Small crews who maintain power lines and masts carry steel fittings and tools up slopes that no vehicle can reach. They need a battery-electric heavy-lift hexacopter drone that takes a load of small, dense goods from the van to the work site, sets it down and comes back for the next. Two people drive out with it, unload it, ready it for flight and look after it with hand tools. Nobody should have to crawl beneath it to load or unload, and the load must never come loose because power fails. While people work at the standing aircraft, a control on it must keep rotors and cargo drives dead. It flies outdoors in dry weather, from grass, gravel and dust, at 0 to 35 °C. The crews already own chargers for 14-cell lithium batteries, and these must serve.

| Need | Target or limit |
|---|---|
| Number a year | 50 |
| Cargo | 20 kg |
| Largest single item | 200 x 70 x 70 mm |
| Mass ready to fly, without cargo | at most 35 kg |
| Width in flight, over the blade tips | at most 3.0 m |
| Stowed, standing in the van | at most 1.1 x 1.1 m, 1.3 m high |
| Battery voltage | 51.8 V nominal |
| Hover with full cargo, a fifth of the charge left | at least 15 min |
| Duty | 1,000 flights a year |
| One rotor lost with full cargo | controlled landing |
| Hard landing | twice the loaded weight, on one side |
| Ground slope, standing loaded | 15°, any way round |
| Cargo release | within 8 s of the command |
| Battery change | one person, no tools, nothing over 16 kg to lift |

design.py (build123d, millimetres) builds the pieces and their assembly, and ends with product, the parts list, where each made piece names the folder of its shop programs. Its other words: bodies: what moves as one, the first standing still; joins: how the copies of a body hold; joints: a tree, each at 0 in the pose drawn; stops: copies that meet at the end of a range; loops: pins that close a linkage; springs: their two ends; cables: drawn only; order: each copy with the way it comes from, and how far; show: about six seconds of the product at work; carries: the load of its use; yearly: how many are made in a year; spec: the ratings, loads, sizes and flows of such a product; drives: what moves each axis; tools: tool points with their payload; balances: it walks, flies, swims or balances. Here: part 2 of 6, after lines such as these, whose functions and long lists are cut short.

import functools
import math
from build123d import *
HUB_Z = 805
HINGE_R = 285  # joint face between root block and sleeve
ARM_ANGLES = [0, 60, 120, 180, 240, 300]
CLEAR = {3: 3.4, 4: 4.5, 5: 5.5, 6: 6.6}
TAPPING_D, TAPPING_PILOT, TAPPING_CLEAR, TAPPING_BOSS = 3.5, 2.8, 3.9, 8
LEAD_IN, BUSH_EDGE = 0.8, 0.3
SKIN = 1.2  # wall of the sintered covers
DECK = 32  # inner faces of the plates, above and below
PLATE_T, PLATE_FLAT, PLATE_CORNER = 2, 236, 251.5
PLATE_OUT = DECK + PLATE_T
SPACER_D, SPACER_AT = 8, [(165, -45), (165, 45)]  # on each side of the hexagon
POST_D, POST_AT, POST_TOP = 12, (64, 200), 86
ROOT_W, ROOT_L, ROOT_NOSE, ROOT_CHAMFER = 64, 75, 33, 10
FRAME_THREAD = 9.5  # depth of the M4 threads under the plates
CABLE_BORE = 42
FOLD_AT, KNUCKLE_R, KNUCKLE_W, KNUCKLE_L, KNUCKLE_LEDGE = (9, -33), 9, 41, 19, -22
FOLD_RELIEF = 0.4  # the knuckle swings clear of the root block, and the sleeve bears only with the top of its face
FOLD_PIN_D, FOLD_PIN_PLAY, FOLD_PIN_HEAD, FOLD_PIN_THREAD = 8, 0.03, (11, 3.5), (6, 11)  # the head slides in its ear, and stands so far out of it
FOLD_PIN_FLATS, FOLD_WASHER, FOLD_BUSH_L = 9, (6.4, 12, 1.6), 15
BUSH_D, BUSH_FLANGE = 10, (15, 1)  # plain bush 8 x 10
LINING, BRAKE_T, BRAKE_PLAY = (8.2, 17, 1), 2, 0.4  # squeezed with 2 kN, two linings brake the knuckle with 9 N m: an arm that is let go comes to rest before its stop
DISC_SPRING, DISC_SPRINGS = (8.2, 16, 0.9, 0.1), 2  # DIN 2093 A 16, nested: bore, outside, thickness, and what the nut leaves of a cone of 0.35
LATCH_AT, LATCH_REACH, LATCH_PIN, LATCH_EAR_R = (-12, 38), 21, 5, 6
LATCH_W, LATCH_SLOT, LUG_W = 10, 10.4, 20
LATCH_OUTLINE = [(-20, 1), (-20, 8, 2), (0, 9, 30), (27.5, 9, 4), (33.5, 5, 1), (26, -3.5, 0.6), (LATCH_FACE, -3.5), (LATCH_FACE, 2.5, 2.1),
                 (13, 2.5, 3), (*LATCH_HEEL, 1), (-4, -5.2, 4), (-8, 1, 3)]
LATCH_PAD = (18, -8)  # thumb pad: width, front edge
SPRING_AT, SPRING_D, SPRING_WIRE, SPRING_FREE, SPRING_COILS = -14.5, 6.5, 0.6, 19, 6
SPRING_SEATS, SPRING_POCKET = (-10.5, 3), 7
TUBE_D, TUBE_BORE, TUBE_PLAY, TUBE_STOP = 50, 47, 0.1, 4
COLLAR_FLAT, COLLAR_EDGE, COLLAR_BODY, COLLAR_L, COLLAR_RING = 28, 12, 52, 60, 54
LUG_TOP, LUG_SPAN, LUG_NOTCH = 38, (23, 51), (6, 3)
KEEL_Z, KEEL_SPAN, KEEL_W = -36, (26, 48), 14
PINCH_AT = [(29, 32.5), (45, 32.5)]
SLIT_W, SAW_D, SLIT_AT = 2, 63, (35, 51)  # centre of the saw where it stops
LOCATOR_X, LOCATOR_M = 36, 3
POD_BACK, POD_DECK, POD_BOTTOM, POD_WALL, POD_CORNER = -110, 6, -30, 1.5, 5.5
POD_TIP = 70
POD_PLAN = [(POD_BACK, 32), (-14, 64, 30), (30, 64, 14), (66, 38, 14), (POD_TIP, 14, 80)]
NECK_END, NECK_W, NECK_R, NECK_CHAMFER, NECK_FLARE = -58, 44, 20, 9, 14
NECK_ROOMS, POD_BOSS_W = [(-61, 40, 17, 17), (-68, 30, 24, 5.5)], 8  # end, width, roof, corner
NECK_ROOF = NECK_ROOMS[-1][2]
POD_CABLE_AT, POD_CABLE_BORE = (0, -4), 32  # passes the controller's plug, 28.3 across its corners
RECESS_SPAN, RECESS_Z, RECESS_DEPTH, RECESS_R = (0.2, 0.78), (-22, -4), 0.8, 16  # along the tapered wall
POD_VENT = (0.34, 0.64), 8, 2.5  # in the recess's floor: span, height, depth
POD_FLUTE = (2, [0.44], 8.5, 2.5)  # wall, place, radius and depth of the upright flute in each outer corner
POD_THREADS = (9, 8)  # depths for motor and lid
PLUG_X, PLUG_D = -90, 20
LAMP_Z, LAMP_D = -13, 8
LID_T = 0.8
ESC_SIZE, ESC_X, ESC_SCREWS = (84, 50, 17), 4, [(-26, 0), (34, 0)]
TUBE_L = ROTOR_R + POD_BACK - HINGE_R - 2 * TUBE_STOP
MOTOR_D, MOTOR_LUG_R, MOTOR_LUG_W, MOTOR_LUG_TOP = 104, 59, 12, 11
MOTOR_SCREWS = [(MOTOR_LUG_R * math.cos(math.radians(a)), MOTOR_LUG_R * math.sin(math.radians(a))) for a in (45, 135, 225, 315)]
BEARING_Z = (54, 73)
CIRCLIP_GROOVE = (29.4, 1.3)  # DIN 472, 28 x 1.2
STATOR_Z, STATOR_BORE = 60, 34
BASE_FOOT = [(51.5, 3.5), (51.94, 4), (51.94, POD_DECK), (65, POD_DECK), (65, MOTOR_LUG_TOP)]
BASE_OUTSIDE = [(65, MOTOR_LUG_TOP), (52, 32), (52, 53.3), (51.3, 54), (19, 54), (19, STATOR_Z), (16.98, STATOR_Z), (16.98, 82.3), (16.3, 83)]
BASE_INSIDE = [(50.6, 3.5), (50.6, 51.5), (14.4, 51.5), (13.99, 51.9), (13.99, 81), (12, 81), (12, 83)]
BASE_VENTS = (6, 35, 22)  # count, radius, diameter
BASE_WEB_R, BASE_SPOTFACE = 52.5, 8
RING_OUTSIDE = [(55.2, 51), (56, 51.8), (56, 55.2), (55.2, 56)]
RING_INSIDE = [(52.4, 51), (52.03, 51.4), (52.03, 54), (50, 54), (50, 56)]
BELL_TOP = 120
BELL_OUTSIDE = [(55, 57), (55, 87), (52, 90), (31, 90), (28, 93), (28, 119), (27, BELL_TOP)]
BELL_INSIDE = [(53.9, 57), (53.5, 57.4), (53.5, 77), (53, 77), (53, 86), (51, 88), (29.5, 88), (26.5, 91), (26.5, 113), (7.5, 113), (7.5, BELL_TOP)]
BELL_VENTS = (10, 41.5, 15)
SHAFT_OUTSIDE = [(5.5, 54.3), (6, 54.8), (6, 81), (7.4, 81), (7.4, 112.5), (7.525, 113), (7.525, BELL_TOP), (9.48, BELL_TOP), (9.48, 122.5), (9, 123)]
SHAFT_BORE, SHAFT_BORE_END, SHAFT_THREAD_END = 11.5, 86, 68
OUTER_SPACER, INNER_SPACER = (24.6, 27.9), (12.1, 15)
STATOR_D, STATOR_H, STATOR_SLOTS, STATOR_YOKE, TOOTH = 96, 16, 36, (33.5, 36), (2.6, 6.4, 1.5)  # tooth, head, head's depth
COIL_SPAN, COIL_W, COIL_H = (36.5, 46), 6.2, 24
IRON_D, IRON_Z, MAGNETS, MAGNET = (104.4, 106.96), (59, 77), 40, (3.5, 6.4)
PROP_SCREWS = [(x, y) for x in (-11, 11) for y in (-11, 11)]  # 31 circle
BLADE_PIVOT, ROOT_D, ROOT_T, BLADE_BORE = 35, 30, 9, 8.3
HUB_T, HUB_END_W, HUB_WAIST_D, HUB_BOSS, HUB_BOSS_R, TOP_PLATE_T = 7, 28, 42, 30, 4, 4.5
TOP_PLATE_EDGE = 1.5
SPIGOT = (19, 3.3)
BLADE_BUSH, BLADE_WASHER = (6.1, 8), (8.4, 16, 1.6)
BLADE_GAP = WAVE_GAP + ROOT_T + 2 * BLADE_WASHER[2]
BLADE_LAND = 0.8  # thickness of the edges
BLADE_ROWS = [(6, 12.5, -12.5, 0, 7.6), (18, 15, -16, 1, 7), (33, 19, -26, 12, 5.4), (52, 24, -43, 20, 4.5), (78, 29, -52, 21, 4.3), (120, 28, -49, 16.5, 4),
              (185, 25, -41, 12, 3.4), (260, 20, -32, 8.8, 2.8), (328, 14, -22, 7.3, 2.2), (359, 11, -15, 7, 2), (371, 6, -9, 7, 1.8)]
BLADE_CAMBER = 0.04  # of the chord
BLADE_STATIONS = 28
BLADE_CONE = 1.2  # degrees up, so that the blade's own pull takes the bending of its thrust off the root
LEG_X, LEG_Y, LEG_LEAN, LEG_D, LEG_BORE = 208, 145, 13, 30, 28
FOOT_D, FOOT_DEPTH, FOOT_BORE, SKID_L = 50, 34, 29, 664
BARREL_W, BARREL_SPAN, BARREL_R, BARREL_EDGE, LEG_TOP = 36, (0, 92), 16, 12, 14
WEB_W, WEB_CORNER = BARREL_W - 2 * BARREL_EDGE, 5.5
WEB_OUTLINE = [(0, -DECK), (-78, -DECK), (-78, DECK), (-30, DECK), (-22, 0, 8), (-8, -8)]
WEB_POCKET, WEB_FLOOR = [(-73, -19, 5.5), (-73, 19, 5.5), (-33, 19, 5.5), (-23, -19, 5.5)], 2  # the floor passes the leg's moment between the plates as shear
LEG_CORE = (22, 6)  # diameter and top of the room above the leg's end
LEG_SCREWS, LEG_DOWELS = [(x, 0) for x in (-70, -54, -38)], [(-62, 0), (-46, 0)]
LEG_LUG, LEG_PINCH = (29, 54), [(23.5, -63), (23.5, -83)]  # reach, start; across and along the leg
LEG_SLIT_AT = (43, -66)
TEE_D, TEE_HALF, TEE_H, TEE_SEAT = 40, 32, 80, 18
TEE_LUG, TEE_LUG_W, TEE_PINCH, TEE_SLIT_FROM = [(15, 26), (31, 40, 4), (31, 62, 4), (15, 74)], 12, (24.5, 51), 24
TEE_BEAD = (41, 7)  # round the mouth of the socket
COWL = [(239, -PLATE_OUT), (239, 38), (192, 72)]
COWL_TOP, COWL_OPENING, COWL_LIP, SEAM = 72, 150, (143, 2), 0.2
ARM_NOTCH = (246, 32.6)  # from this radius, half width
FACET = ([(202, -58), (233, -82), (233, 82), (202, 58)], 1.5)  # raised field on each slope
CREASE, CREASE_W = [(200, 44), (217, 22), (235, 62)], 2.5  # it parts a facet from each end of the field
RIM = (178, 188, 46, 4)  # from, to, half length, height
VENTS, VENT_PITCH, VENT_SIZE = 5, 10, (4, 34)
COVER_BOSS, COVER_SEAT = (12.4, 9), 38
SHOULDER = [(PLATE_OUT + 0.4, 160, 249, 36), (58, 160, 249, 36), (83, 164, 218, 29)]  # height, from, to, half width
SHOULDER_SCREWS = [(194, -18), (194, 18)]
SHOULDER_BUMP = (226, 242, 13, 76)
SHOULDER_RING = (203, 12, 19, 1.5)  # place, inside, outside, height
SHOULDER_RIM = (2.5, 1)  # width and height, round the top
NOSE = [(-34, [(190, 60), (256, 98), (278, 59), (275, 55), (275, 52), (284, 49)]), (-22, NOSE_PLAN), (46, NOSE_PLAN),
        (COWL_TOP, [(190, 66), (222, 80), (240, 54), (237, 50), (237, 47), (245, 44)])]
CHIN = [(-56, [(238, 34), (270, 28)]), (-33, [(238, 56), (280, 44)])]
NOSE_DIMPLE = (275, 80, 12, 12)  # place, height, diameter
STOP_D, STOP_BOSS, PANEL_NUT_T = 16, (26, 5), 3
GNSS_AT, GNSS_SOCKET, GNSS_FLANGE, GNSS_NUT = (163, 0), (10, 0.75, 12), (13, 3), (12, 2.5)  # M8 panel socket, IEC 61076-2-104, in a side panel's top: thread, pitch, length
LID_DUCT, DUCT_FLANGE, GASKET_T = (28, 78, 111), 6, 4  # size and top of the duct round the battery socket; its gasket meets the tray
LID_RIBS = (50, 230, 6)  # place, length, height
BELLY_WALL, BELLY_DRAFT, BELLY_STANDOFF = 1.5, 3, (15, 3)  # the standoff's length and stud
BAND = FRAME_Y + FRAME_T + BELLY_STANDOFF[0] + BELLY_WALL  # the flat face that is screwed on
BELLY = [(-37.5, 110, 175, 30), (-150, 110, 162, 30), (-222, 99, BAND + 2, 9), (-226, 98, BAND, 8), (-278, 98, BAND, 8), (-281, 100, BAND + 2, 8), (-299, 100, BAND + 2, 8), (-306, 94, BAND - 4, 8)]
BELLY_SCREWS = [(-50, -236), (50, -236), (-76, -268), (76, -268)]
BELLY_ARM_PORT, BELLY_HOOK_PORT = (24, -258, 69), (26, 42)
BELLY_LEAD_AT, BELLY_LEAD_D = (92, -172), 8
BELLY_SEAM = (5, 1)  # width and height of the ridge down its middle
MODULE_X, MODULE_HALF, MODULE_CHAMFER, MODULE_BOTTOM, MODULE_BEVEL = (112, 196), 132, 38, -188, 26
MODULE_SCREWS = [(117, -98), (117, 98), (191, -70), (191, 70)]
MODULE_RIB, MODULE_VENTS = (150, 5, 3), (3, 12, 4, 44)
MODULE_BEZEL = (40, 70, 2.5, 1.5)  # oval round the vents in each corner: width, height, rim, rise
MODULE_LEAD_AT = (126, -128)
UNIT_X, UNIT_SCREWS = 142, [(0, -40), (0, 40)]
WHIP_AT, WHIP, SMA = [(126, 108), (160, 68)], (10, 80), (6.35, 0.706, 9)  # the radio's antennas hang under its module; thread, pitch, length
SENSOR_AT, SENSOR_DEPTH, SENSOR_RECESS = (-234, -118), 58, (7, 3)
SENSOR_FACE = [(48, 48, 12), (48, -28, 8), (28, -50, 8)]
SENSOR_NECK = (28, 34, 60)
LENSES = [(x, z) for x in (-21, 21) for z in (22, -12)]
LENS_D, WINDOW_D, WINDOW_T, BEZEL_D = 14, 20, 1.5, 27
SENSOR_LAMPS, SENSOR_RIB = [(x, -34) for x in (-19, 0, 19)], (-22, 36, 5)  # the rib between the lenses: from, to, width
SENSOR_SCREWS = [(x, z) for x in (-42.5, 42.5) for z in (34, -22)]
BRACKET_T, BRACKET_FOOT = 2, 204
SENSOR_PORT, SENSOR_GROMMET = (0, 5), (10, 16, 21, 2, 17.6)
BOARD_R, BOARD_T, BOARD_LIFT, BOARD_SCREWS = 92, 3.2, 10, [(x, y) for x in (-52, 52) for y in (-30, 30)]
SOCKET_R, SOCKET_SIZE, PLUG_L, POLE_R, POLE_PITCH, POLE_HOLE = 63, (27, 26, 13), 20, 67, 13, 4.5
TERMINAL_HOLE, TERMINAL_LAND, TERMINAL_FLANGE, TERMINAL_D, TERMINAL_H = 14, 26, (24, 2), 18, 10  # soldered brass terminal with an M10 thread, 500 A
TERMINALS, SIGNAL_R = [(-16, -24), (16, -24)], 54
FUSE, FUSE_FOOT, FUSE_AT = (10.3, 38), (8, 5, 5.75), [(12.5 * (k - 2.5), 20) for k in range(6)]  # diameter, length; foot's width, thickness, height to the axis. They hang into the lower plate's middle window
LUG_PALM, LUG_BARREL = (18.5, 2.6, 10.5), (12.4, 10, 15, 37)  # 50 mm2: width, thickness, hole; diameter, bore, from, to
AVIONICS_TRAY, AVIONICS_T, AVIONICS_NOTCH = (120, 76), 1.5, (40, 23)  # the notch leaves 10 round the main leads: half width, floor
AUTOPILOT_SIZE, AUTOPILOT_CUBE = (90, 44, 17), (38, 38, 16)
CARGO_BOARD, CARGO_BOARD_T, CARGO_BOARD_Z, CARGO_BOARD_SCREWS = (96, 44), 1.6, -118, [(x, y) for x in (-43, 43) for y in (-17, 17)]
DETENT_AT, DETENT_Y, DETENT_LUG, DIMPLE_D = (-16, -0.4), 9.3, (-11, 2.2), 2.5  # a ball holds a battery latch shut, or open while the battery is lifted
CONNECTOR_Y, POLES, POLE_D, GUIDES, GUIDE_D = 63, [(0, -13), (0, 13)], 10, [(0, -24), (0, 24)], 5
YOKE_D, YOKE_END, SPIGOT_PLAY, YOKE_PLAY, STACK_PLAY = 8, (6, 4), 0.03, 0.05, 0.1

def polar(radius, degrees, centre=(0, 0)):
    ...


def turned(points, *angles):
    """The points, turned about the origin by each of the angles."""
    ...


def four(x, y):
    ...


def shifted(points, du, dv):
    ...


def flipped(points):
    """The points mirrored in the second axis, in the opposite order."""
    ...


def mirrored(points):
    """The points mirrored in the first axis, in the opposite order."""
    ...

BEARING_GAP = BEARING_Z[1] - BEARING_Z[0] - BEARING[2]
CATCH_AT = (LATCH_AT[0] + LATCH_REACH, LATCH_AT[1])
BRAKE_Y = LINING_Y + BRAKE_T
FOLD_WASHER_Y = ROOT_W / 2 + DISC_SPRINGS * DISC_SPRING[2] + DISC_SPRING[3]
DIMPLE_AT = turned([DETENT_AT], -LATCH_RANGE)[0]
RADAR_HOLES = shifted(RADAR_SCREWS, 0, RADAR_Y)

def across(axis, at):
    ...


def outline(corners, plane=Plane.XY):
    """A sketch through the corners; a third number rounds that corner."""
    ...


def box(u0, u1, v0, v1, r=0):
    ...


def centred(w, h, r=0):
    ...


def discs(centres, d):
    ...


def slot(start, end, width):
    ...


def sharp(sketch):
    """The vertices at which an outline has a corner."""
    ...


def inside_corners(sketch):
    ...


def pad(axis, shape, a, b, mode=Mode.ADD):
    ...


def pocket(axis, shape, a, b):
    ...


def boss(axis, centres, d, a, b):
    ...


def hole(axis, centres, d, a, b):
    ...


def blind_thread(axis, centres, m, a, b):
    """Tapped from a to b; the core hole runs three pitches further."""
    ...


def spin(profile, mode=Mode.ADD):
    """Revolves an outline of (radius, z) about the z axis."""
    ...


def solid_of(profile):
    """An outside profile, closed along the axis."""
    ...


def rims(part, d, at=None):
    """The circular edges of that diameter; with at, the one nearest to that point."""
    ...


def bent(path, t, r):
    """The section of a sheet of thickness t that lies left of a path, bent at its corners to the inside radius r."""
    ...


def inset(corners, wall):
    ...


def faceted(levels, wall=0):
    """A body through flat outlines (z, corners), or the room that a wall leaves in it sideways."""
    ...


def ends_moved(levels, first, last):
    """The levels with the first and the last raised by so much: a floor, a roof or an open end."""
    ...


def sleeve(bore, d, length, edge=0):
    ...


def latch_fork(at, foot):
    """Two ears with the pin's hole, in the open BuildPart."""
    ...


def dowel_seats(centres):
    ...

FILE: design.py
@functools.cache
def collar():
    """Octagonal collar, bored and slit, with its pinch lug, keel and locating screws."""
    side = [(COLLAR_EDGE, -COLLAR_FLAT), (COLLAR_FLAT, -COLLAR_EDGE), (COLLAR_FLAT, COLLAR_EDGE), (COLLAR_EDGE, COLLAR_FLAT)]
    with BuildPart() as body:
        pad("X", side + flipped(side), 0, COLLAR_BODY)
        boss("X", [(0, 0)], COLLAR_RING, COLLAR_BODY, COLLAR_L)
        pad("Y", [(LUG_SPAN[0], COLLAR_FLAT), (LUG_SPAN[1], COLLAR_FLAT), (LUG_SPAN[1], LUG_TOP, 4), (LUG_SPAN[0], LUG_TOP, 4)], -LUG_W / 2, LUG_W / 2)
        pocket("Z", shifted(centred(LUG_NOTCH[0], LUG_W), sum(LUG_SPAN) / 2, 0), LUG_TOP - LUG_NOTCH[1], LUG_TOP)
        pad("Y", [(KEEL_SPAN[0], -COLLAR_FLAT), (KEEL_SPAN[0], KEEL_Z, 3), (KEEL_SPAN[1], KEEL_Z, 3), (KEEL_SPAN[1], -COLLAR_FLAT)], -KEEL_W / 2, KEEL_W / 2)
        hole("X", [(0, 0)], TUBE_D + TUBE_PLAY, TUBE_STOP, COLLAR_L)
        chamfer(rims(body, TUBE_D + TUBE_PLAY, (COLLAR_L, 0, 0)), LEAD_IN)
        pocket("Y", slot(SLIT_AT, (COLLAR_L + SAW_D, SLIT_AT[1]), SAW_D), -SLIT_W / 2, SLIT_W / 2)
        hole("Y", PINCH_AT, CLEAR[4], -LUG_W / 2, 0)
        hole("Y", PINCH_AT, 4, 0, LUG_W / 2)
        hole("Y", [(LOCATOR_X, 0)], LOCATOR_M, -COLLAR_FLAT, COLLAR_FLAT)
    return body.part


def make_hinge_sleeve():
    r = KNUCKLE_R - FOLD_RELIEF
    heel = FOLD_AT[1] - r
    with BuildPart() as sleeve_:
        add(collar())
        pad("X", box(-COLLAR_FLAT, COLLAR_FLAT, KNUCKLE_LEDGE, -COLLAR_EDGE), 0, KNUCKLE_L)
        pad("Y", [(FOLD_RELIEF, KNUCKLE_LEDGE), (FOLD_RELIEF, heel, r), (KNUCKLE_L, heel, r), (KNUCKLE_L, KNUCKLE_LEDGE)], -KNUCKLE_W / 2, KNUCKLE_W / 2)
        hole("X", [(0, 0)], TUBE_D + TUBE_PLAY, TUBE_STOP, KNUCKLE_L)
        hole("X", [(0, 0)], CABLE_BORE, 0, TUBE_STOP)
        chamfer(rims(sleeve_, CABLE_BORE, (0, 0, 0)), LEAD_IN + FOLD_RELIEF)
        pocket("X", box(-COLLAR_FLAT, COLLAR_FLAT, heel, COLLAR_EDGE), 0, FOLD_RELIEF)
        hole("Y", [FOLD_AT], BUSH_D, -KNUCKLE_W / 2, KNUCKLE_W / 2)
        chamfer(rims(sleeve_, BUSH_D), LEAD_IN / 2)
        latch_fork(CATCH_AT, COLLAR_FLAT)
    return sleeve_.part


def fold_pin_profile():
    """The head bears on the brake plate with z = 0. The shank ends short of the washer, so that the nut presses on the springs alone."""
    r, head, (m, length) = (FOLD_PIN_D - FOLD_PIN_PLAY) / 2, FOLD_PIN_HEAD[0] - FOLD_PIN_PLAY, FOLD_PIN_THREAD
    end, neck, high = DISC_SPRING[2] / 2 - BRAKE_Y - FOLD_WASHER_Y, m / 2 - 0.7, ROOT_W / 2 + FOLD_PIN_HEAD[1] - BRAKE_Y
    return [(m / 2 - 0.7, end - length), (m / 2, end - length + 0.7), (m / 2, end - 2), (neck, end - 2), (neck, end), (r - 0.5, end), (r, end + 0.5), (r, 0), (head / 2, 0), (head / 2, high - 0.5), (head / 2 - 0.5, high)]


def turned_fold_pin():
    with BuildPart() as pin:
        spin(solid_of(fold_pin_profile()))
    return pin.part


def make_fold_pin():
    (head, proud), high = FOLD_PIN_HEAD, fold_pin_profile()[-1][1]
    with BuildPart() as pin:
        add(turned_fold_pin())
        for side in (-1, 1):  # for a spanner
            pocket("Z", box(-head, head, side * FOLD_PIN_FLATS / 2, side * head), high - proud, high)
    return pin.part


def make_brake_plate():
    """Its straight back lies against the joint face, so that it does not turn with the arm."""
    back = STACK_PLAY - FOLD_AT[0]
    with BuildPart() as plate:
        boss("Z", [(0, 0)], -2 * back, 0, BRAKE_T)
        pad("Z", box(back, 0, back, -back), 0, BRAKE_T)
        hole("Z", [(0, 0)], LINING[0], 0, BRAKE_T)
    return plate.part


def make_disc_spring():
    bore, d, t, cone = DISC_SPRING
    with BuildPart() as disc:
        spin([(d / 2, 0), (d / 2, t), (bore / 2, t + cone), (bore / 2, cone)])
    return disc.part


def make_latch_lever():
    with BuildPart() as lever:
        pad("Y", LATCH_OUTLINE, -LATCH_PAD[0] / 2, LATCH_PAD[0] / 2)
        for side in (-1, 1):
            pocket("Y", box(LATCH_PAD[1], 2 * LATCH_REACH, -LATCH_W, LATCH_W), side * LATCH_W / 2, side * LATCH_PAD[0] / 2)
        hole("Y", [(0, 0)], LATCH_PIN + 0.05, -LATCH_W / 2, LATCH_W / 2)
        hole("Z", [(SPRING_AT, 0)], SPRING_POCKET, 0, SPRING_SEATS[1])
        with Locations(across("Y", LATCH_PAD[0] / 2)), Locations(DIMPLE_AT):
            Cone(DIMPLE_D / 2, 0, DIMPLE_D / 2, align=(Align.CENTER, Align.CENTER, Align.MIN), mode=Mode.SUBTRACT)
    return lever.part


def make_latch_spring():
    # The room that its coils take when fitted
    return sleeve(SPRING_D - 2 * SPRING_WIRE, SPRING_D, SPRING_SEATS[1] - SPRING_SEATS[0])


def make_arm_tube():
    with BuildPart() as tube:
        add(sleeve(TUBE_BORE, TUBE_D, TUBE_L))
        hole("Y", [(0, LOCATOR_X - TUBE_STOP), (0, TUBE_L + TUBE_STOP - LOCATOR_X)], LOCATOR_M + 0.2, -TUBE_D, TUBE_D)
    return tube.part


# ---- Pod
POD_OUTLINE = POD_PLAN + mirrored(POD_PLAN)


def recess_line(wall=0, span=RECESS_SPAN, r=RECESS_R, depth=RECESS_DEPTH):
    """From and to: the centre of the cutter that sinks a recess in one of the pod's walls."""
    a, b = Vector(POD_PLAN[wall][:2]), Vector(POD_PLAN[wall + 1][:2])
    out = Vector(a.Y - b.Y, b.X - a.X).normalized() * (r - depth)
    return [tuple(a + (b - a) * t + out)[:2] for t in span]


POD_FLUTES, POD_VENT_LINE = recess_line(*POD_FLUTE) + mirrored(recess_line(*POD_FLUTE)), recess_line(span=POD_VENT[0], depth=POD_VENT[2])


def pod_room():
    with BuildSketch() as room:
        add(inset(POD_OUTLINE, POD_WALL))
        for x, y in MOTOR_SCREWS:
            add(slot((x, y), (1.2 * x, 1.5 * y), POD_BOSS_W), mode=Mode.SUBTRACT)
        fillet(sharp(room.sketch_local), POD_CORNER)
    return room.sketch


def make_pod():
    neck = [(POD_BACK, COLLAR_FLAT), (POD_BACK + NECK_FLARE, NECK_W / 2, NECK_R), (NECK_END, NECK_W / 2, NECK_R)]
    with BuildPart() as pod:
        pad("Z", POD_OUTLINE, POD_BOTTOM, POD_DECK)
        pad("Z", neck + mirrored(neck), POD_DECK, COLLAR_FLAT)
        chamfer(pod.edges().group_by(Axis.Z)[-1].filter_by(lambda e: e.center().X > POD_BACK + 1), NECK_CHAMFER)
        with Locations(Location((POD_BACK, 0, 0), (0, 0, 180))):
            add(collar())
        pocket("Z", pod_room(), POD_BOTTOM, POD_DECK - POD_WALL)
        for end, width, roof, r in NECK_ROOMS:
            room = [(POD_BACK + POD_WALL, width / 2, POD_CORNER), (end, width / 2, r)]
            pocket("Z", room + mirrored(room), POD_BOTTOM, roof)
        hole("X", [POD_CABLE_AT], POD_CABLE_BORE, POD_BACK - TUBE_STOP, POD_BACK + POD_WALL + POD_CORNER)
        hole("Z", [(0, 0)], MOTOR_D, POD_DECK - POD_WALL, POD_DECK)
        hole("Z", [(PLUG_X, 0)], PLUG_D, NECK_ROOF, COLLAR_FLAT)
        for line in (recess_line(), mirrored(recess_line())):
            pocket("Z", slot(*line, 2 * RECESS_R), *RECESS_Z)
        for line in (POD_VENT_LINE, mirrored(POD_VENT_LINE)):
            pocket("Z", slot(*line, 2 * RECESS_R), (sum(RECESS_Z) - POD_VENT[1]) / 2, (sum(RECESS_Z) + POD_VENT[1]) / 2)
        hole("Z", POD_FLUTES, 2 * POD_FLUTE[2], POD_BOTTOM, POD_DECK)
        blind_thread("Z", MOTOR_SCREWS, 4, POD_DECK, POD_DECK - POD_THREADS[0])
        blind_thread("Z", MOTOR_SCREWS, 3, POD_BOTTOM, POD_BOTTOM + POD_THREADS[1])
        hole("X", [(0, LAMP_Z)], LAMP_D, POD_TIP - 2 * POD_WALL, POD_TIP)
    return pod.part


def make_pod_lid():
    with BuildPart() as lid:
        pad("Z", POD_OUTLINE, -LID_T, 0)
        hole("Z", POD_FLUTES, 2 * POD_FLUTE[2], -LID_T, 0)
        hole("Z", MOTOR_SCREWS + ESC_SCREWS, CLEAR[3], -LID_T, 0)
        for x in range(POD_BACK + 16, POD_BACK + 60, 11):  # air for controller and motor
            pocket("Z", slot((x, -18), (x, 18), 5), -LID_T, 0)
    return lid.part


# ---- Motor
def ring_of(count, radius, _d=None):
    return [polar(radius, 360 * k / count) for k in range(count)]


def turned_base():
    with BuildPart() as base:
        spin(BASE_FOOT + BASE_OUTSIDE[1:] + BASE_INSIDE[::-1])
        hole("Z", [(0, 0)], CIRCLIP_GROOVE[0], BEARING_Z[0] - CIRCLIP_GROOVE[1], BEARING_Z[0])
    return base.part


def make_motor_base():
    with BuildPart() as base:
        add(turned_base())
        with BuildSketch() as lugs:
            Circle(BASE_WEB_R)
            with PolarLocations(MOTOR_LUG_R / 2 + 3, 4, start_angle=45):
                SlotOverall(MOTOR_LUG_R + 5.8, MOTOR_LUG_W)
            fillet(sharp(lugs.sketch_local), 5.5)
        pad("Z", lugs.sketch, 0, BELL_TOP, Mode.INTERSECT)
        hole("Z", MOTOR_SCREWS, CLEAR[4], POD_DECK, MOTOR_LUG_TOP)
        hole("Z", MOTOR_SCREWS, BASE_SPOTFACE, MOTOR_LUG_TOP, BASE_OUTSIDE[1][1])
        hole("Z", ring_of(*BASE_VENTS), BASE_VENTS[2], BASE_INSIDE[1][1], BEARING_Z[0])
    return base.part


def make_motor_ring():
    with BuildPart() as ring:
        spin(RING_OUTSIDE + RING_INSIDE[::-1])
    return ring.part


def make_motor_bell():
    with BuildPart() as bell:
        spin(BELL_OUTSIDE + BELL_INSIDE[::-1])
        hole("Z", ring_of(*BELL_VENTS), BELL_VENTS[2], BELL_OUTSIDE[1][1], BELL_OUTSIDE[2][1])
        hole("Z", PROP_SCREWS, 4, BELL_INSIDE[-2][1], BELL_TOP)
    return bell.part


def make_motor_shaft():
    with BuildPart() as shaft:
        spin(solid_of(SHAFT_OUTSIDE))
        hole("Z", [(0, 0)], SHAFT_BORE, SHAFT_BORE_END, SHAFT_OUTSIDE[-1][1])
        blind_thread("Z", [(0, 0)], 5, SHAFT_OUTSIDE[0][1], SHAFT_THREAD_END)
    return shaft.part


def make_outer_spacer():
    return sleeve(*OUTER_SPACER, BEARING_GAP, BUSH_EDGE)


def make_inner_spacer():
    return sleeve(*INNER_SPACER, BEARING_GAP, BUSH_EDGE)


def make_stator_core():
    with BuildPart() as core:
        with BuildSketch(across("Z", STATOR_Z)):
            Circle(STATOR_YOKE[1])
            Circle(STATOR_YOKE[0], mode=Mode.SUBTRACT)
            Circle(STATOR_BORE / 2 + 2)
            with PolarLocations((STATOR_BORE / 2 + STATOR_YOKE[1]) / 2, 6):
                Rectangle(STATOR_YOKE[1] - STATOR_BORE / 2 - 2, 3)
            with PolarLocations((STATOR_YOKE[0] + STATOR_D / 2) / 2 - 0.5, STATOR_SLOTS):
                Rectangle(STATOR_D / 2 - STATOR_YOKE[0] - 1, TOOTH[0])
            with PolarLocations((STATOR_D - TOOTH[2]) / 2 - 0.1, STATOR_SLOTS):
                Rectangle(TOOTH[2], TOOTH[1])
            Circle(STATOR_BORE / 2, mode=Mode.SUBTRACT)
        extrude(amount=STATOR_H)
    return core.part


def make_stator_winding():
    mid = STATOR_Z + STATOR_H / 2
    with BuildPart() as coil:
        pad("X", slot((0, mid - (COIL_H - COIL_W) / 2), (0, mid + (COIL_H - COIL_W) / 2), COIL_W), *COIL_SPAN)
        pocket("X", shifted(centred(TOOTH[0], STATOR_H), 0, mid), *COIL_SPAN)
    with BuildPart() as winding:
        with PolarLocations(0, STATOR_SLOTS):
            add(coil.part)
        with Locations((0, 0, mid - COIL_H / 2 - 0.5)):
            add(sleeve(2 * COIL_SPAN[0] + 2, 2 * COIL_SPAN[0] + 8, 2))  # the links between the coils
    return winding.part


def make_magnet_ring():
    with BuildPart() as ring:
        with Locations((0, 0, IRON_Z[0])):
            add(sleeve(*IRON_D, IRON_Z[1] - IRON_Z[0]))
        with BuildSketch(across("Z", STATOR_Z)):
            with PolarLocations((IRON_D[0] - MAGNET[0]) / 2 + 0.1, MAGNETS):
                Rectangle(MAGNET[0] + 0.2, MAGNET[1])
        extrude(amount=STATOR_H)
    return ring.part


# ---- Propeller
BLADE_PIVOTS = [(BLADE_PIVOT, 0), (-BLADE_PIVOT, 0)]


def hub_plan():
    with BuildSketch() as plan:
        SlotCenterToCenter(2 * BLADE_PIVOT, HUB_END_W)
        Circle(HUB_WAIST_D / 2)
        fillet(sharp(plan.sketch_local), 8)
    return plan.sketch


def make_propeller_hub():
    with BuildPart() as hub:
        pad("Z", hub_plan(), 0, HUB_T)
        pad("Z", centred(HUB_BOSS, HUB_BOSS, HUB_BOSS_R), HUB_T, HUB_T + BLADE_GAP)
        hole("Z", [(0, 0)], SPIGOT[0], 0, HUB_T + BLADE_GAP)
        chamfer(rims(hub, SPIGOT[0], (0, 0, 0)), LEAD_IN / 2)
        hole("Z", PROP_SCREWS, CLEAR[4], 0, HUB_T + BLADE_GAP)
        hole("Z", BLADE_PIVOTS, 6, 0, HUB_T)
    return hub.part


def make_propeller_plate():
    with BuildPart() as plate:
        pad("Z", hub_plan(), 0, TOP_PLATE_T)
        chamfer(plate.edges().group_by(Axis.Z)[-1], TOP_PLATE_EDGE)
        hole("Z", [(0, 0)], SPIGOT[0] - 5, 0, TOP_PLATE_T)
        hole("Z", PROP_SCREWS, CLEAR[4], 0, TOP_PLATE_T)
        hole("Z", BLADE_PIVOTS, 6.1, 0, TOP_PLATE_T)
    return plate.part


def blade_stations():
    """The blade's rows at even steps, on smooth curves through the given ones."""
    rates = [[(v - u) / (b[0] - a[0]) for u, v in zip(a, b)] for a, b in zip(BLADE_ROWS, BLADE_ROWS[1:])]
    slopes = [rates[0], *([2 * p * q / (p + q) if p * q > 0 else 0 for p, q in zip(a, b)] for a, b in zip(rates, rates[1:])), rates[-1]]
    stations = []
    for i in range(BLADE_STATIONS):
        x = BLADE_ROWS[0][0] + (BLADE_ROWS[-1][0] - BLADE_ROWS[0][0]) * i / (BLADE_STATIONS - 1)
        k = max(j for j in range(len(rates)) if BLADE_ROWS[j][0] <= x)
        h = BLADE_ROWS[k + 1][0] - BLADE_ROWS[k][0]
        t = (x - BLADE_ROWS[k][0]) / h
        stations.append([(1 + 2 * t) * (1 - t) ** 2 * a + t * (1 - t) ** 2 * h * p + t * t * (3 - 2 * t) * b + t * t * (t - 1) * h * q
                         for a, b, p, q in zip(BLADE_ROWS[k], BLADE_ROWS[k + 1], slopes[k], slopes[k + 1])])
    return stations


def camber(x, lead, trail, angle, u):
    """The point of a section's middle line, that share of the chord behind the leading edge."""
    y, rise = lead + (trail - lead) * u, x * math.tan(math.radians(BLADE_CONE))
    return y, rise + y * math.tan(math.radians(angle)) + min(angle / 7, 1) * 4 * BLADE_CAMBER * (lead - trail) * u * (1 - u)


def airfoil(x, lead, trail, angle, thick, hand):
    """A cambered section whose leading edge lies toward hand x y; at the root it is nearly a bar."""
    wing = min(angle / 7, 1)
    faces = []
    for side in (1, -1):
        points = []
        for k in range(11):
            u = (1 - math.cos(math.pi * k / 10)) / 2
            form = wing * 2.6 * math.sqrt(u) * (1 - u) + (1 - wing) * (4 * u * (1 - u)) ** 0.35
            y, z = camber(x, lead, trail, angle, u)
            points.append(Vector(x, hand * y, z + side * (BLADE_LAND + (thick - BLADE_LAND) * form) / 2))
        faces.append(Edge.make_spline(points, parameters=list(range(11))))
    return Wire([faces[0], Edge.make_line(faces[0] @ 1, faces[1] @ 1), faces[1], Edge.make_line(faces[1] @ 0, faces[0] @ 0)])


def blade(hand):
    """A propeller maker's blade, solid from eye to tip. It comes in pairs that match to 0.1 g, and each propeller is balanced."""
    draft = ROOT_T / 2 * math.tan(math.radians(1.5))
    with BuildPart() as part:
        add(Solid.make_loft([airfoil(*row, hand) for row in blade_stations()]))
        with Locations(Rotation(0, 0, 180)):
            add(revolve(outline([(0, -ROOT_T / 2), (ROOT_D / 2 - draft, -ROOT_T / 2), (ROOT_D / 2, 1), (ROOT_D / 2 - draft, ROOT_T / 2), (0, ROOT_T / 2)], Plane.XZ), Axis.Z, mode=Mode.PRIVATE))
        hole("Z", [(0, 0)], BLADE_BORE, -ROOT_T, ROOT_T)
    return part.part


def make_left_hand_blade():
    return blade(-1)


def make_right_hand_blade():
    return blade(1)


def make_blade_bush():
    return sleeve(*BLADE_BUSH, BLADE_GAP, BUSH_EDGE)


# ---- Landing gear
def make_leg_bracket():
    half, (top, end), (reach, lug_from) = BARREL_W / 2, BARREL_SPAN, LEG_LUG
    side = [(-half, -end), (half, -end), (half, -top, BARREL_R), (-half, -top, BARREL_R)]
    with BuildSketch() as web:
        add([outline(side), outline(turned(WEB_OUTLINE, -LEG_LEAN)), outline([(half, -end), (reach, -end, 4), (reach, -lug_from - 3, 4), (half, -lug_from + 5)])])
        fillet(inside_corners(web.sketch_local), WEB_CORNER)
    with BuildPart() as upright:  # drawn with the leg along z
        pad("Y", side, -half, half)
        fillet(upright.edges().filter_by(lambda e: abs(e.center().Y) > half - 0.1 and e.center().Z > 1 - end), BARREL_EDGE)
        pad("Y", web.sketch, -WEB_W / 2, WEB_W / 2)
        hole("Z", [(0, 0)], LEG_D + TUBE_PLAY, -end, -LEG_TOP)
        hole("Z", [(0, 0)], LEG_CORE[0], -LEG_TOP, -LEG_CORE[1])
        chamfer(rims(upright, LEG_D + TUBE_PLAY, (0, 0, -end)), LEAD_IN)
        pocket("Y", slot(LEG_SLIT_AT, (LEG_SLIT_AT[0], -end - SAW_D), SAW_D), -SLIT_W / 2, SLIT_W / 2)
        hole("Y", LEG_PINCH, CLEAR[4], -WEB_W / 2, 0)
        hole("Y", LEG_PINCH, 4, 0, WEB_W / 2)
    with BuildPart() as bracket:
        add(upright.part, rotation=(0, -LEG_LEAN, 0))
        for face in (-1, 1):
            pocket("Y", WEB_POCKET, face * WEB_FLOOR / 2, face * WEB_W / 2)
            blind_thread("Z", LEG_SCREWS, 4, face * DECK, face * (DECK - FRAME_THREAD))
        dowel_seats(LEG_DOWELS)
    return bracket.part

def make_tee():
    """Skid and leg are both bonded in; the screw draws the slit socket on to the leg."""
    with BuildPart() as tee:
        boss("Y", [(0, 0)], TEE_D, -TEE_HALF, TEE_HALF)
        chamfer(rims(tee, TEE_D), 2)
        spin(solid_of([(TEE_D / 2 - 1, 0), (TEE_D / 2 - 1, TEE_H - 2), (TEE_D / 2 - 3, TEE_H)]))
        boss("Z", [(0, 0)], TEE_BEAD[0], TEE_H - 2 - TEE_BEAD[1], TEE_H - 2)
        pad("Y", TEE_LUG, -TEE_LUG_W / 2, TEE_LUG_W / 2)
        hole("Y", [(0, 0)], LEG_D + 0.2, -TEE_HALF, TEE_HALF)
        hole("Z", [(0, 0)], LEG_D + TUBE_PLAY, TEE_SEAT, TEE_H)
        chamfer([*rims(tee, LEG_D + 0.2), rims(tee, LEG_D + TUBE_PLAY, (0, 0, TEE_H))], LEAD_IN)
        pocket("Y", box(0, TEE_D, TEE_SLIT_FROM, TEE_H), -SLIT_W / 2, SLIT_W / 2)
        hole("Y", [TEE_PINCH], CLEAR[4], -TEE_LUG_W / 2, TEE_LUG_W / 2)
    return tee.part


def make_skid_foot():
    """A rubber ball with a cuff; the skid's end lies on z = 0."""
    r, cuff = FOOT_D / 2, LEG_D / 2 + 4
    with BuildPart() as foot:
        with Locations((0, 0, FOOT_DEPTH - r)):
            Sphere(r)
        boss("Z", [(0, 0)], 2 * cuff, FOOT_DEPTH - r, FOOT_DEPTH + 2)
        hole("Z", [(0, 0)], FOOT_BORE, 0, FOOT_DEPTH + 2)
        chamfer(rims(foot, FOOT_BORE, (0, 0, FOOT_DEPTH)), LEAD_IN)
    return foot.part


# ---- Covers. A panel faces +x.
def hexagon(flat):
    return [polar(flat / math.cos(math.radians(30)), 30 + 60 * k) for k in range(6)]


@functools.cache
def cowl(wall=0):
    """The faceted body of the hub, or the room inside it."""
    levels = [(z - wall * 0.5 * (k == 1), hexagon(flat)) for k, (flat, z) in enumerate(COWL)]
    return faceted([(z, hexagon(math.hypot(*c[0]) * math.cos(math.radians(30)) - wall * (0.5 if k == 2 else 1))) for k, (z, c) in enumerate(ends_moved(levels, -wall, -wall))])


def panel_fittings():
    """Trims the open BuildPart to one side of the hub, and adds the lid's ledge and the screw bosses."""
    pad("Z", box(COWL_LIP[0], COWL_OPENING + 4, -COWL_OPENING, COWL_OPENING), COWL_TOP - COWL_LIP[1] - SKIN, COWL_TOP - SKIN)
    boss("Z", SPACER_AT, COVER_BOSS[0], PLATE_OUT, COWL_TOP)
    seats = turned(SHOULDER_SCREWS[:1], 30) + turned(SHOULDER_SCREWS[1:], -30)
    boss("Z", seats, TAPPING_BOSS, COWL_TOP - 14, COWL_TOP)
    wedge = [(COWL_LIP[0], COWL_LIP[0] * math.tan(math.radians(30)) - SEAM), (HINGE_R + 20, (HINGE_R + 20) * math.tan(math.radians(30)) - SEAM)]
    pad("Z", wedge + mirrored(wedge), -2 * DECK, POST_TOP, Mode.INTERSECT)
    pocket("Z", hexagon(COWL_OPENING), COWL_TOP - COWL_LIP[1], POST_TOP)
    for angle in (-30, 30):
        pocket("Z", turned(box(ARM_NOTCH[0], HINGE_R, -ARM_NOTCH[1], ARM_NOTCH[1]), angle), -2 * DECK, POST_TOP)
    hole("Z", SPACER_AT, COVER_BOSS[1], COVER_SEAT, POST_TOP)
    hole("Z", SPACER_AT, CLEAR[4], PLATE_OUT, COVER_SEAT)
    hole("Z", seats, TAPPING_PILOT, COWL_TOP - 14, COWL_TOP)


@functools.cache
def plain_panel():
    with BuildPart() as field:
        with Locations((0, 0, FACET[1])):
            add(cowl())
        pad("Z", FACET[0], COWL[1][1], POST_TOP, Mode.INTERSECT)
        for crease in (CREASE, mirrored(CREASE)):
            pocket("Z", crease + shifted(crease[::-1], 0, math.copysign(2 * CREASE_W, crease[0][1])), COWL[1][1], POST_TOP)
    with BuildPart() as panel:
        add([cowl(), field.part])
        add(cowl(SKIN), mode=Mode.SUBTRACT)
        pad("Y", [(RIM[0], COWL_TOP), (RIM[0] + 2, COWL_TOP + RIM[3]), (RIM[1] - 4, COWL_TOP + RIM[3]), (RIM[1], COWL_TOP)], -RIM[2], RIM[2])
        panel_fittings()
    return panel.part


def vents(middle):
    for k in range(VENTS):
        y = middle + VENT_PITCH * (k - (VENTS - 1) / 2)
        pocket("X", slot((y, -VENT_SIZE[1] / 2), (y, VENT_SIZE[1] / 2), VENT_SIZE[0]), PLATE_FLAT, COWL[0][0])


def side_panel(hand):
    """hand: the side, along y, on which the leg bracket comes out."""
    notch = turned(box(LEG_X - 50, LEG_X + 50, LEG_Y - BARREL_W / 2 - 1, LEG_Y + BARREL_W / 2 + 1), -30)
    with BuildPart() as panel:
        add(plain_panel())
        pocket("Z", notch if hand > 0 else mirrored(notch), -2 * DECK, 6)
        vents(-hand * 36)
    return panel.part


def make_left_side_panel():
    with BuildPart() as panel:
        add(side_panel(1))
        hole("Z", [GNSS_AT], GNSS_SOCKET[0] + 0.3, COWL_TOP - SKIN, COWL_TOP)
    return panel.part


def make_right_side_panel():
    return side_panel(-1)


def post_holes():
    hole("Z", [(POST_AT[1], -POST_AT[0]), (POST_AT[1], POST_AT[0])], POST_D + 0.6, PLATE_OUT, POST_TOP)


def make_tail_panel():
    with BuildPart() as panel:
        add(plain_panel())
        boss("X", [(0, 0)], STOP_BOSS[0], COWL[0][0], COWL[0][0] + STOP_BOSS[1])
        hole("X", [(0, 0)], STOP_D + 0.3, PLATE_FLAT, COWL[0][0] + STOP_BOSS[1])
        vents(-52)
        vents(52)
        post_holes()
    return panel.part


def make_nose_panel():
    nose, chin = ([(z, half + mirrored(half)) for z, half in levels] for levels in (NOSE, CHIN))
    x, y, z, d = NOSE_DIMPLE
    with BuildPart() as panel:
        add([cowl(), faceted(nose), faceted(chin)])
        add([cowl(SKIN), faceted(ends_moved(nose, SKIN, -SKIN), SKIN + 0.6), faceted(ends_moved(chin, SKIN, SKIN), SKIN + 0.4)], mode=Mode.SUBTRACT)
        panel_fittings()
        for side in (-1, 1):  # air inlets
            pocket("X", slot((side * y, z - d), (side * y, z + d), d / 2), x - 12, x + 12)
        post_holes()
    return panel.part


def make_shoulder():
    """Covers the seam of two panels above a root block, and holds the hub's lid down."""
    levels = [(z, box(near, far, -half, half)) for z, near, far, half in SHOULDER]
    near, far, half, top = SHOULDER_BUMP
    with BuildPart() as below:
        with Locations(Rotation(0, 0, 30)):
            add(cowl())
        pocket("Z", box(ARM_NOTCH[0] + 0.4, HINGE_R, 0.4 - ARM_NOTCH[1], ARM_NOTCH[1] - 0.4), 0, POST_TOP)
    with BuildPart() as cap:
        add(faceted(levels))
        add(faceted([(SHOULDER[1][0], box(near - 8, far + 4, -half - 3, half + 3)), (top, box(near - 8, far - 6, -half, half))]))
        with Locations((SHOULDER_RING[0], 0, SHOULDER[-1][0])):
            add(sleeve(*SHOULDER_RING[1:]))
        pad("Z", outline(levels[-1][1]) - inset(levels[-1][1], SHOULDER_RIM[0]), levels[-1][0], levels[-1][0] + SHOULDER_RIM[1])
        add(faceted(ends_moved(levels, -1, -SKIN), SKIN + 0.4), mode=Mode.SUBTRACT)
        boss("Z", SHOULDER_SCREWS, TAPPING_BOSS + 3, COWL_TOP, SHOULDER[-1][0])
        add(below.part, mode=Mode.SUBTRACT)
        hole("Z", SHOULDER_SCREWS, TAPPING_CLEAR, COWL_TOP, POST_TOP)
        hole("Z", SHOULDER_SCREWS, TAPPING_BOSS - 0.5, COWL_TOP + 4, POST_TOP)
    return cap.part


def make_hub_lid():
    (w, length, top), (rib_x, rib_l, rib_h) = LID_DUCT, LID_RIBS
    plan = [(*p, 26) for p in turned(hexagon(COWL_OPENING - 0.4), 30)]
    round_duct = lambda by: shifted(centred(w + 2 * by, length + 2 * by, 2 + by), 0, CONNECTOR_Y)
    with BuildPart() as lid:
        pad("Z", plan, -COWL_LIP[1], 0)
        pocket("Z", inset(plan, 10), -COWL_LIP[1], -SKIN)
        for x in (-rib_x, rib_x):
            pad("Z", shifted(centred(SKIN, rib_l), x, 0), -rib_h, -SKIN)
        pad("Z", round_duct(SKIN), 0, top - COWL_TOP)
        pad("Z", round_duct(DUCT_FLANGE), top - COWL_TOP - SKIN, top - COWL_TOP)
        pocket("Z", round_duct(0), -COWL_LIP[1], top - COWL_TOP)
    return lid.part


def make_duct_gasket():
    w, length, _ = LID_DUCT
    with BuildPart() as gasket:
        pad("Z", centred(w + 2 * DUCT_FLANGE, length + 2 * DUCT_FLANGE, 2 + DUCT_FLANGE), 0, GASKET_T)
        pocket("Z", centred(w, length, 2), 0, GASKET_T)
    return gasket.part


def belly_body(wall=0, rows=BELLY, past=0):
    """The front half of the cover round the cargo frames, or the room in it, which may run on past the seam. Flanks and floor are drafted toward the front."""
    slope, levels, band = math.tan(math.radians(BELLY_DRAFT)), [], wall - BAND
    leans = [0, *((a[2] - b[2]) / math.hypot(a[2] - b[2], a[0] - b[0]) for a, b in zip(rows, rows[1:])), 0]
    for (z, w, l, c), above, below in zip(rows, leans, leans[1:]):
        z, w, l, c = z + wall * (above + below) / 2, w - wall, l - wall, c - 0.6 * wall
        half = [(w + slope * past, past - SEAM), (w - slope * (l - c - SEAM), c - l), (w - slope * (l - c - SEAM) - c, -l)]
        levels.append((z, half + flipped(half)))
    with BuildPart() as body:
        add(faceted(levels))
        split(bisect_by=Plane((0, 0, BELLY[-1][0] + wall), z_dir=(0, slope, 1)), keep=Keep.TOP)
        pad("Z", [(-BELLY_SEAM[0] / 2, band), (0, band - BELLY_SEAM[1]), (BELLY_SEAM[0] / 2, band)], BELLY[5][0], BELLY[2][0])
    return body.part


def formed_belly_half():
    with BuildPart() as shell:
        add(belly_body())
        add(belly_body(BELLY_WALL), mode=Mode.SUBTRACT)
    return shell.part


def make_belly_half():
    """Front or rear half, with ports for the claws and the hook."""
    with BuildPart() as belly:
        add(formed_belly_half())
        port = box(BELLY_ARM_PORT[0], HINGE_R, -HUB_Z, BELLY_ARM_PORT[1])
        for side in (port, flipped(port)):
            pocket("Y", side, -BELLY_ARM_PORT[2], 0)
        pocket("Z", centred(2 * BELLY_HOOK_PORT[0], 2 * BELLY_HOOK_PORT[1]), BELLY[-1][0], BELLY[-3][0])
        hole("Y", BELLY_SCREWS, CLEAR[3], -BAND, BELLY_WALL - BAND)
        hole("Y", [BELLY_LEAD_AT, *flipped([BELLY_LEAD_AT])], BELLY_LEAD_D, -BELLY[0][2], -BELLY[2][2])
    return belly.part


def make_side_module():
    (near, far), (rib_x, rib_w, rib_h), (count, step, width, length) = MODULE_X, MODULE_RIB, MODULE_VENTS
    plan = lambda less: [p for half in [[(near, MODULE_HALF - less / 3), (far - MODULE_CHAMFER - less / 2, MODULE_HALF - less / 3), (far - less, MODULE_HALF - MODULE_CHAMFER - less / 6)]] for p in half + mirrored(half)]
    levels = [(MODULE_BOTTOM, plan(MODULE_BEVEL)), (MODULE_BOTTOM + MODULE_BEVEL, plan(0)), (-PLATE_OUT, plan(0))]
    middle, (oval_w, oval_h, rim, rise) = (MODULE_BOTTOM - PLATE_OUT) / 2 - 8, MODULE_BEZEL
    with BuildPart() as module:
        add(faceted(levels))
        for side in (-1, 1):
            with BuildSketch(Plane((far - MODULE_CHAMFER / 2, side * (MODULE_HALF - MODULE_CHAMFER / 2), middle), (0, 0, 1), (1, side, 0))):
                SlotOverall(oval_h, oval_w)
                SlotOverall(oval_h - 2 * rim, oval_w - 2 * rim, mode=Mode.SUBTRACT)
            extrude(amount=rise)
        pad("Z", box(rib_x, rib_x + rib_w, -MODULE_HALF - rib_h, MODULE_HALF + rib_h), MODULE_BOTTOM + MODULE_BEVEL, -PLATE_OUT - 24)
        add(faceted(ends_moved(levels, SKIN, 1), SKIN), mode=Mode.SUBTRACT)
        boss("Z", MODULE_SCREWS, TAPPING_BOSS + 1, -PLATE_OUT - 16, -PLATE_OUT)
        hole("Z", MODULE_SCREWS, TAPPING_PILOT, -PLATE_OUT - 16, -PLATE_OUT)
        hole("Z", shifted(UNIT_SCREWS, UNIT_X, 0), CLEAR[3], MODULE_BOTTOM, MODULE_BOTTOM + SKIN)
        hole("Z", WHIP_AT, SMA[0] + 0.3, MODULE_BOTTOM, MODULE_BOTTOM + SKIN)
        for k in range(count):  # vents in the corners and the flank
            x = far - MODULE_CHAMFER / 2 + 0.7 * step * (k - (count - 1) / 2)
            pocket("Y", slot((x, middle - length / 2), (x, middle + length / 2), width), -MODULE_HALF, MODULE_HALF)
            pocket("X", slot((-length, middle + step * (k - 1)), (length, middle + step * (k - 1)), width), far - SKIN, far)
        hole("Y", [MODULE_LEAD_AT], 8, -MODULE_HALF, MODULE_HALF)
    return module.part


# ---- Nose sensor
SENSOR_OUTLINE = SENSOR_FACE + flipped(SENSOR_FACE)
SENSOR_FRONT = SENSOR_RECESS[1] - SENSOR_DEPTH


def make_sensor_housing():
    with BuildPart() as housing:
        pad("Y", SENSOR_OUTLINE, -SENSOR_DEPTH, 0)
        chamfer(housing.edges().group_by(Axis.Y)[0], 3)
        pad("Z", box(-SENSOR_NECK[0], SENSOR_NECK[0], -SENSOR_NECK[1], 0), SENSOR_FACE[0][1], SENSOR_NECK[2])
        pocket("Z", box(SKIN - SENSOR_NECK[0], SENSOR_NECK[0] - SKIN, SKIN - SENSOR_NECK[1], 0), 0, SENSOR_NECK[2] - SKIN)
        pocket("Y", inset(SENSOR_OUTLINE, SENSOR_RECESS[0]), -SENSOR_DEPTH, SENSOR_FRONT)
        pocket("Y", inset(SENSOR_OUTLINE, 2), SENSOR_FRONT + 4, 0)
        boss("Y", LENSES, BEZEL_D, SENSOR_FRONT - 2, SENSOR_FRONT)
        hole("Y", LENSES, WINDOW_D + 0.2, SENSOR_FRONT - 2, SENSOR_FRONT)
        hole("Y", LENSES, LENS_D + 0.2, SENSOR_FRONT, SENSOR_FRONT + 4)
        pad("Y", slot((0, SENSOR_RIB[0]), (0, SENSOR_RIB[1]), SENSOR_RIB[2]), SENSOR_FRONT - 2, SENSOR_FRONT)
        hole("Y", SENSOR_LAMPS, LAMP_D, SENSOR_FRONT, SENSOR_FRONT + 4)
        boss("Y", SENSOR_SCREWS, TAPPING_BOSS, SENSOR_FRONT + 4, 0)
        hole("Y", SENSOR_SCREWS, TAPPING_PILOT, -14, 0)
    return housing.part


def make_sensor_bracket():
    top, foot = -PLATE_OUT - SENSOR_AT[1], -BRACKET_FOOT - SENSOR_AT[0]
    face = [(SENSOR_NECK[0] + 8, top), (SENSOR_NECK[0] + 8, SENSOR_FACE[0][1], 3), (*SENSOR_FACE[0][:2], 8), *SENSOR_FACE[1:]]
    with BuildPart() as bracket:
        pad("X", bent([(foot, top), (0, top), (0, SENSOR_FACE[-1][1])], BRACKET_T, BRACKET_T), -SENSOR_FACE[0][0], SENSOR_FACE[0][0])
        pad("Y", face + flipped(face), 0, foot, Mode.INTERSECT)
        hole("Y", SENSOR_SCREWS, TAPPING_CLEAR, 0, BRACKET_T)
        hole("Y", [SENSOR_PORT], SENSOR_GROMMET[1], 0, BRACKET_T)
        hole("Z", shifted(RADAR_HOLES, 0, -SENSOR_AT[0]), CLEAR[4], top - BRACKET_T, top)
    return bracket.part


def make_camera():
    with BuildPart() as camera:
        boss("Z", [(0, 0)], LENS_D, 0, 3.5)
        hole("Z", [(0, 0)], LENS_D - 5, 2.5, 3.5)
        pad("Z", centred(22, 22, 2), -20, 0)
    return camera.part


def make_lamp():
    """A panel lamp; its bezel bears on z = 0."""
    with BuildPart() as lamp:
        spin([(0, -12), (LAMP_D / 2, -12), (LAMP_D / 2, 0), (LAMP_D / 2 + 1.5, 0), (LAMP_D / 2 + 1.5, 1.2), (3, 2.4, 2), (0, 3)])
    return lamp.part


# ---- Bought electrics
def unit(size, screws=(), m=3, fins=0):
    """A cased unit that stands on z = 0, with tapped holes below and cooling fins on top."""
    with BuildPart() as case:
        pad("Z", centred(*size[:2], 3), 0, size[2])
        for k in range(fins):
            pocket("Z", shifted(centred(2, size[1]), (k - (fins - 1) / 2) * size[0] / (fins + 1), 0), size[2] - 3, size[2])
        if screws:
            hole("Z", screws, m, 0, 8)
    return case.part


def make_speed_controller():
    length, width, height = ESC_SIZE
    with BuildPart() as controller:
        add(unit((length, width, height - 7), shifted(ESC_SCREWS, -ESC_X, 0)))
        boss("X", [(y, height - 5) for y in (-18, 18)], 10, 4 - length / 2, 30 - length / 2)  # capacitors
        pad("Z", box(0, length / 2 - 8, 6 - width / 2, width / 2 - 6, 2), height - 7, height - 4)  # power stage
    return controller.part


def make_autopilot():
    with BuildPart() as autopilot:
        add(unit(AUTOPILOT_SIZE))
        pad("Z", centred(*AUTOPILOT_CUBE[:2], 4), AUTOPILOT_SIZE[2], AUTOPILOT_SIZE[2] + AUTOPILOT_CUBE[2])
        for x, y in [p for x in (26, 37) for p in four(x, 10)]:  # keyed sockets
            pocket("Z", shifted(centred(5, 14), x, y), AUTOPILOT_SIZE[2] - 4, AUTOPILOT_SIZE[2])
    return autopilot.part


def make_radio_antenna():
    (d, length), (stud, _, stud_l) = WHIP, SMA
    with BuildPart() as whip:
        spin(solid_of([(d / 2 - 1.5, -length, 2), (d / 2 - 0.5, -22), (d / 2, -20), (d / 2, 0), (stud / 2, 0), (stud / 2, stud_l)]))
    return whip.part


def make_avionics_tray():
    with BuildPart() as tray:
        pad("Z", centred(*AVIONICS_TRAY, 8), 0, AVIONICS_T)
        hole("Z", BOARD_SCREWS, CLEAR[4], 0, AVIONICS_T)
        pocket("Z", slot((-34, -29), (34, -29), 8), 0, AVIONICS_T)
        pocket("Z", box(-AVIONICS_NOTCH[0], *AVIONICS_NOTCH, AVIONICS_TRAY[1], 8), 0, AVIONICS_T)
    return tray.part


def make_power_board():
    with BuildPart() as board:
        boss("Z", [(0, 0)], 2 * BOARD_R, 0, BOARD_T)
        hole("Z", BOARD_SCREWS, 4.3, 0, BOARD_T)
        hole("Z", TERMINALS, TERMINAL_HOLE, 0, BOARD_T)
        hole("Z", turned([(POLE_R, -POLE_PITCH / 2), (POLE_R, POLE_PITCH / 2)], *ARM_ANGLES), POLE_HOLE, 0, BOARD_T)
    return board.part


def make_power_terminal():
    with BuildPart() as terminal:
        boss("Z", [(0, 0)], TERMINAL_HOLE - 0.1, -BOARD_T, 0)
        boss("Z", [(0, 0)], TERMINAL_FLANGE[0], 0, TERMINAL_FLANGE[1])
        boss("Z", [(0, 0)], TERMINAL_D, 0, TERMINAL_H)
        hole("Z", [(0, 0)], 10, -BOARD_T, TERMINAL_H)
    return terminal.part


def make_motor_fuse():
    """Its feet are soldered to the board with z = 0, and its axis lies along y."""
    (d, length), (width, t, axis) = FUSE, FUSE_FOOT
    with BuildPart() as fuse:
        boss("Y", [(0, axis)], d, -length / 2, length / 2)
        for side in (-1, 1):
            pad("Y", box(-width / 2, width / 2, 0, axis), side * (length / 2 - t), side * length / 2)
    return fuse.part


def make_cable_lug():
    """Its barrel points along y."""
    (width, t, eye), (d, bore, near, far) = LUG_PALM, LUG_BARREL
    with BuildPart() as lug:
        pad("Z", discs([(0, 0)], width) + outline(box(-width / 2, width / 2, 0, near + 2)), 0, t)
        boss("Y", [(0, d / 2)], d, near - 3, far)
        hole("Y", [(0, d / 2)], bore, near + 2, far)
        hole("Z", [(0, 0)], eye, 0, t)
    return lug.part


def make_cargo_board():
    with BuildPart() as board:
        pad("Z", centred(*CARGO_BOARD), 0, CARGO_BOARD_T)
        hole("Z", CARGO_BOARD_SCREWS, 3.2, 0, CARGO_BOARD_T)
    return board.part


def plug_section(less):
    """Two chamfered corners key the plug."""
    half, top = SOCKET_SIZE[1] / 2 - less, SOCKET_SIZE[2] - less
    return [(-half, less), (half - 2, less), (half, less + 2), (half, top - 2), (half - 2, top), (-half, top)]


def make_arm_socket():
    with BuildPart() as socket:
        pad("X", plug_section(0), 0, SOCKET_SIZE[0])
        pocket("X", plug_section(1), SOCKET_SIZE[0] - 10, SOCKET_SIZE[0])
    return socket.part
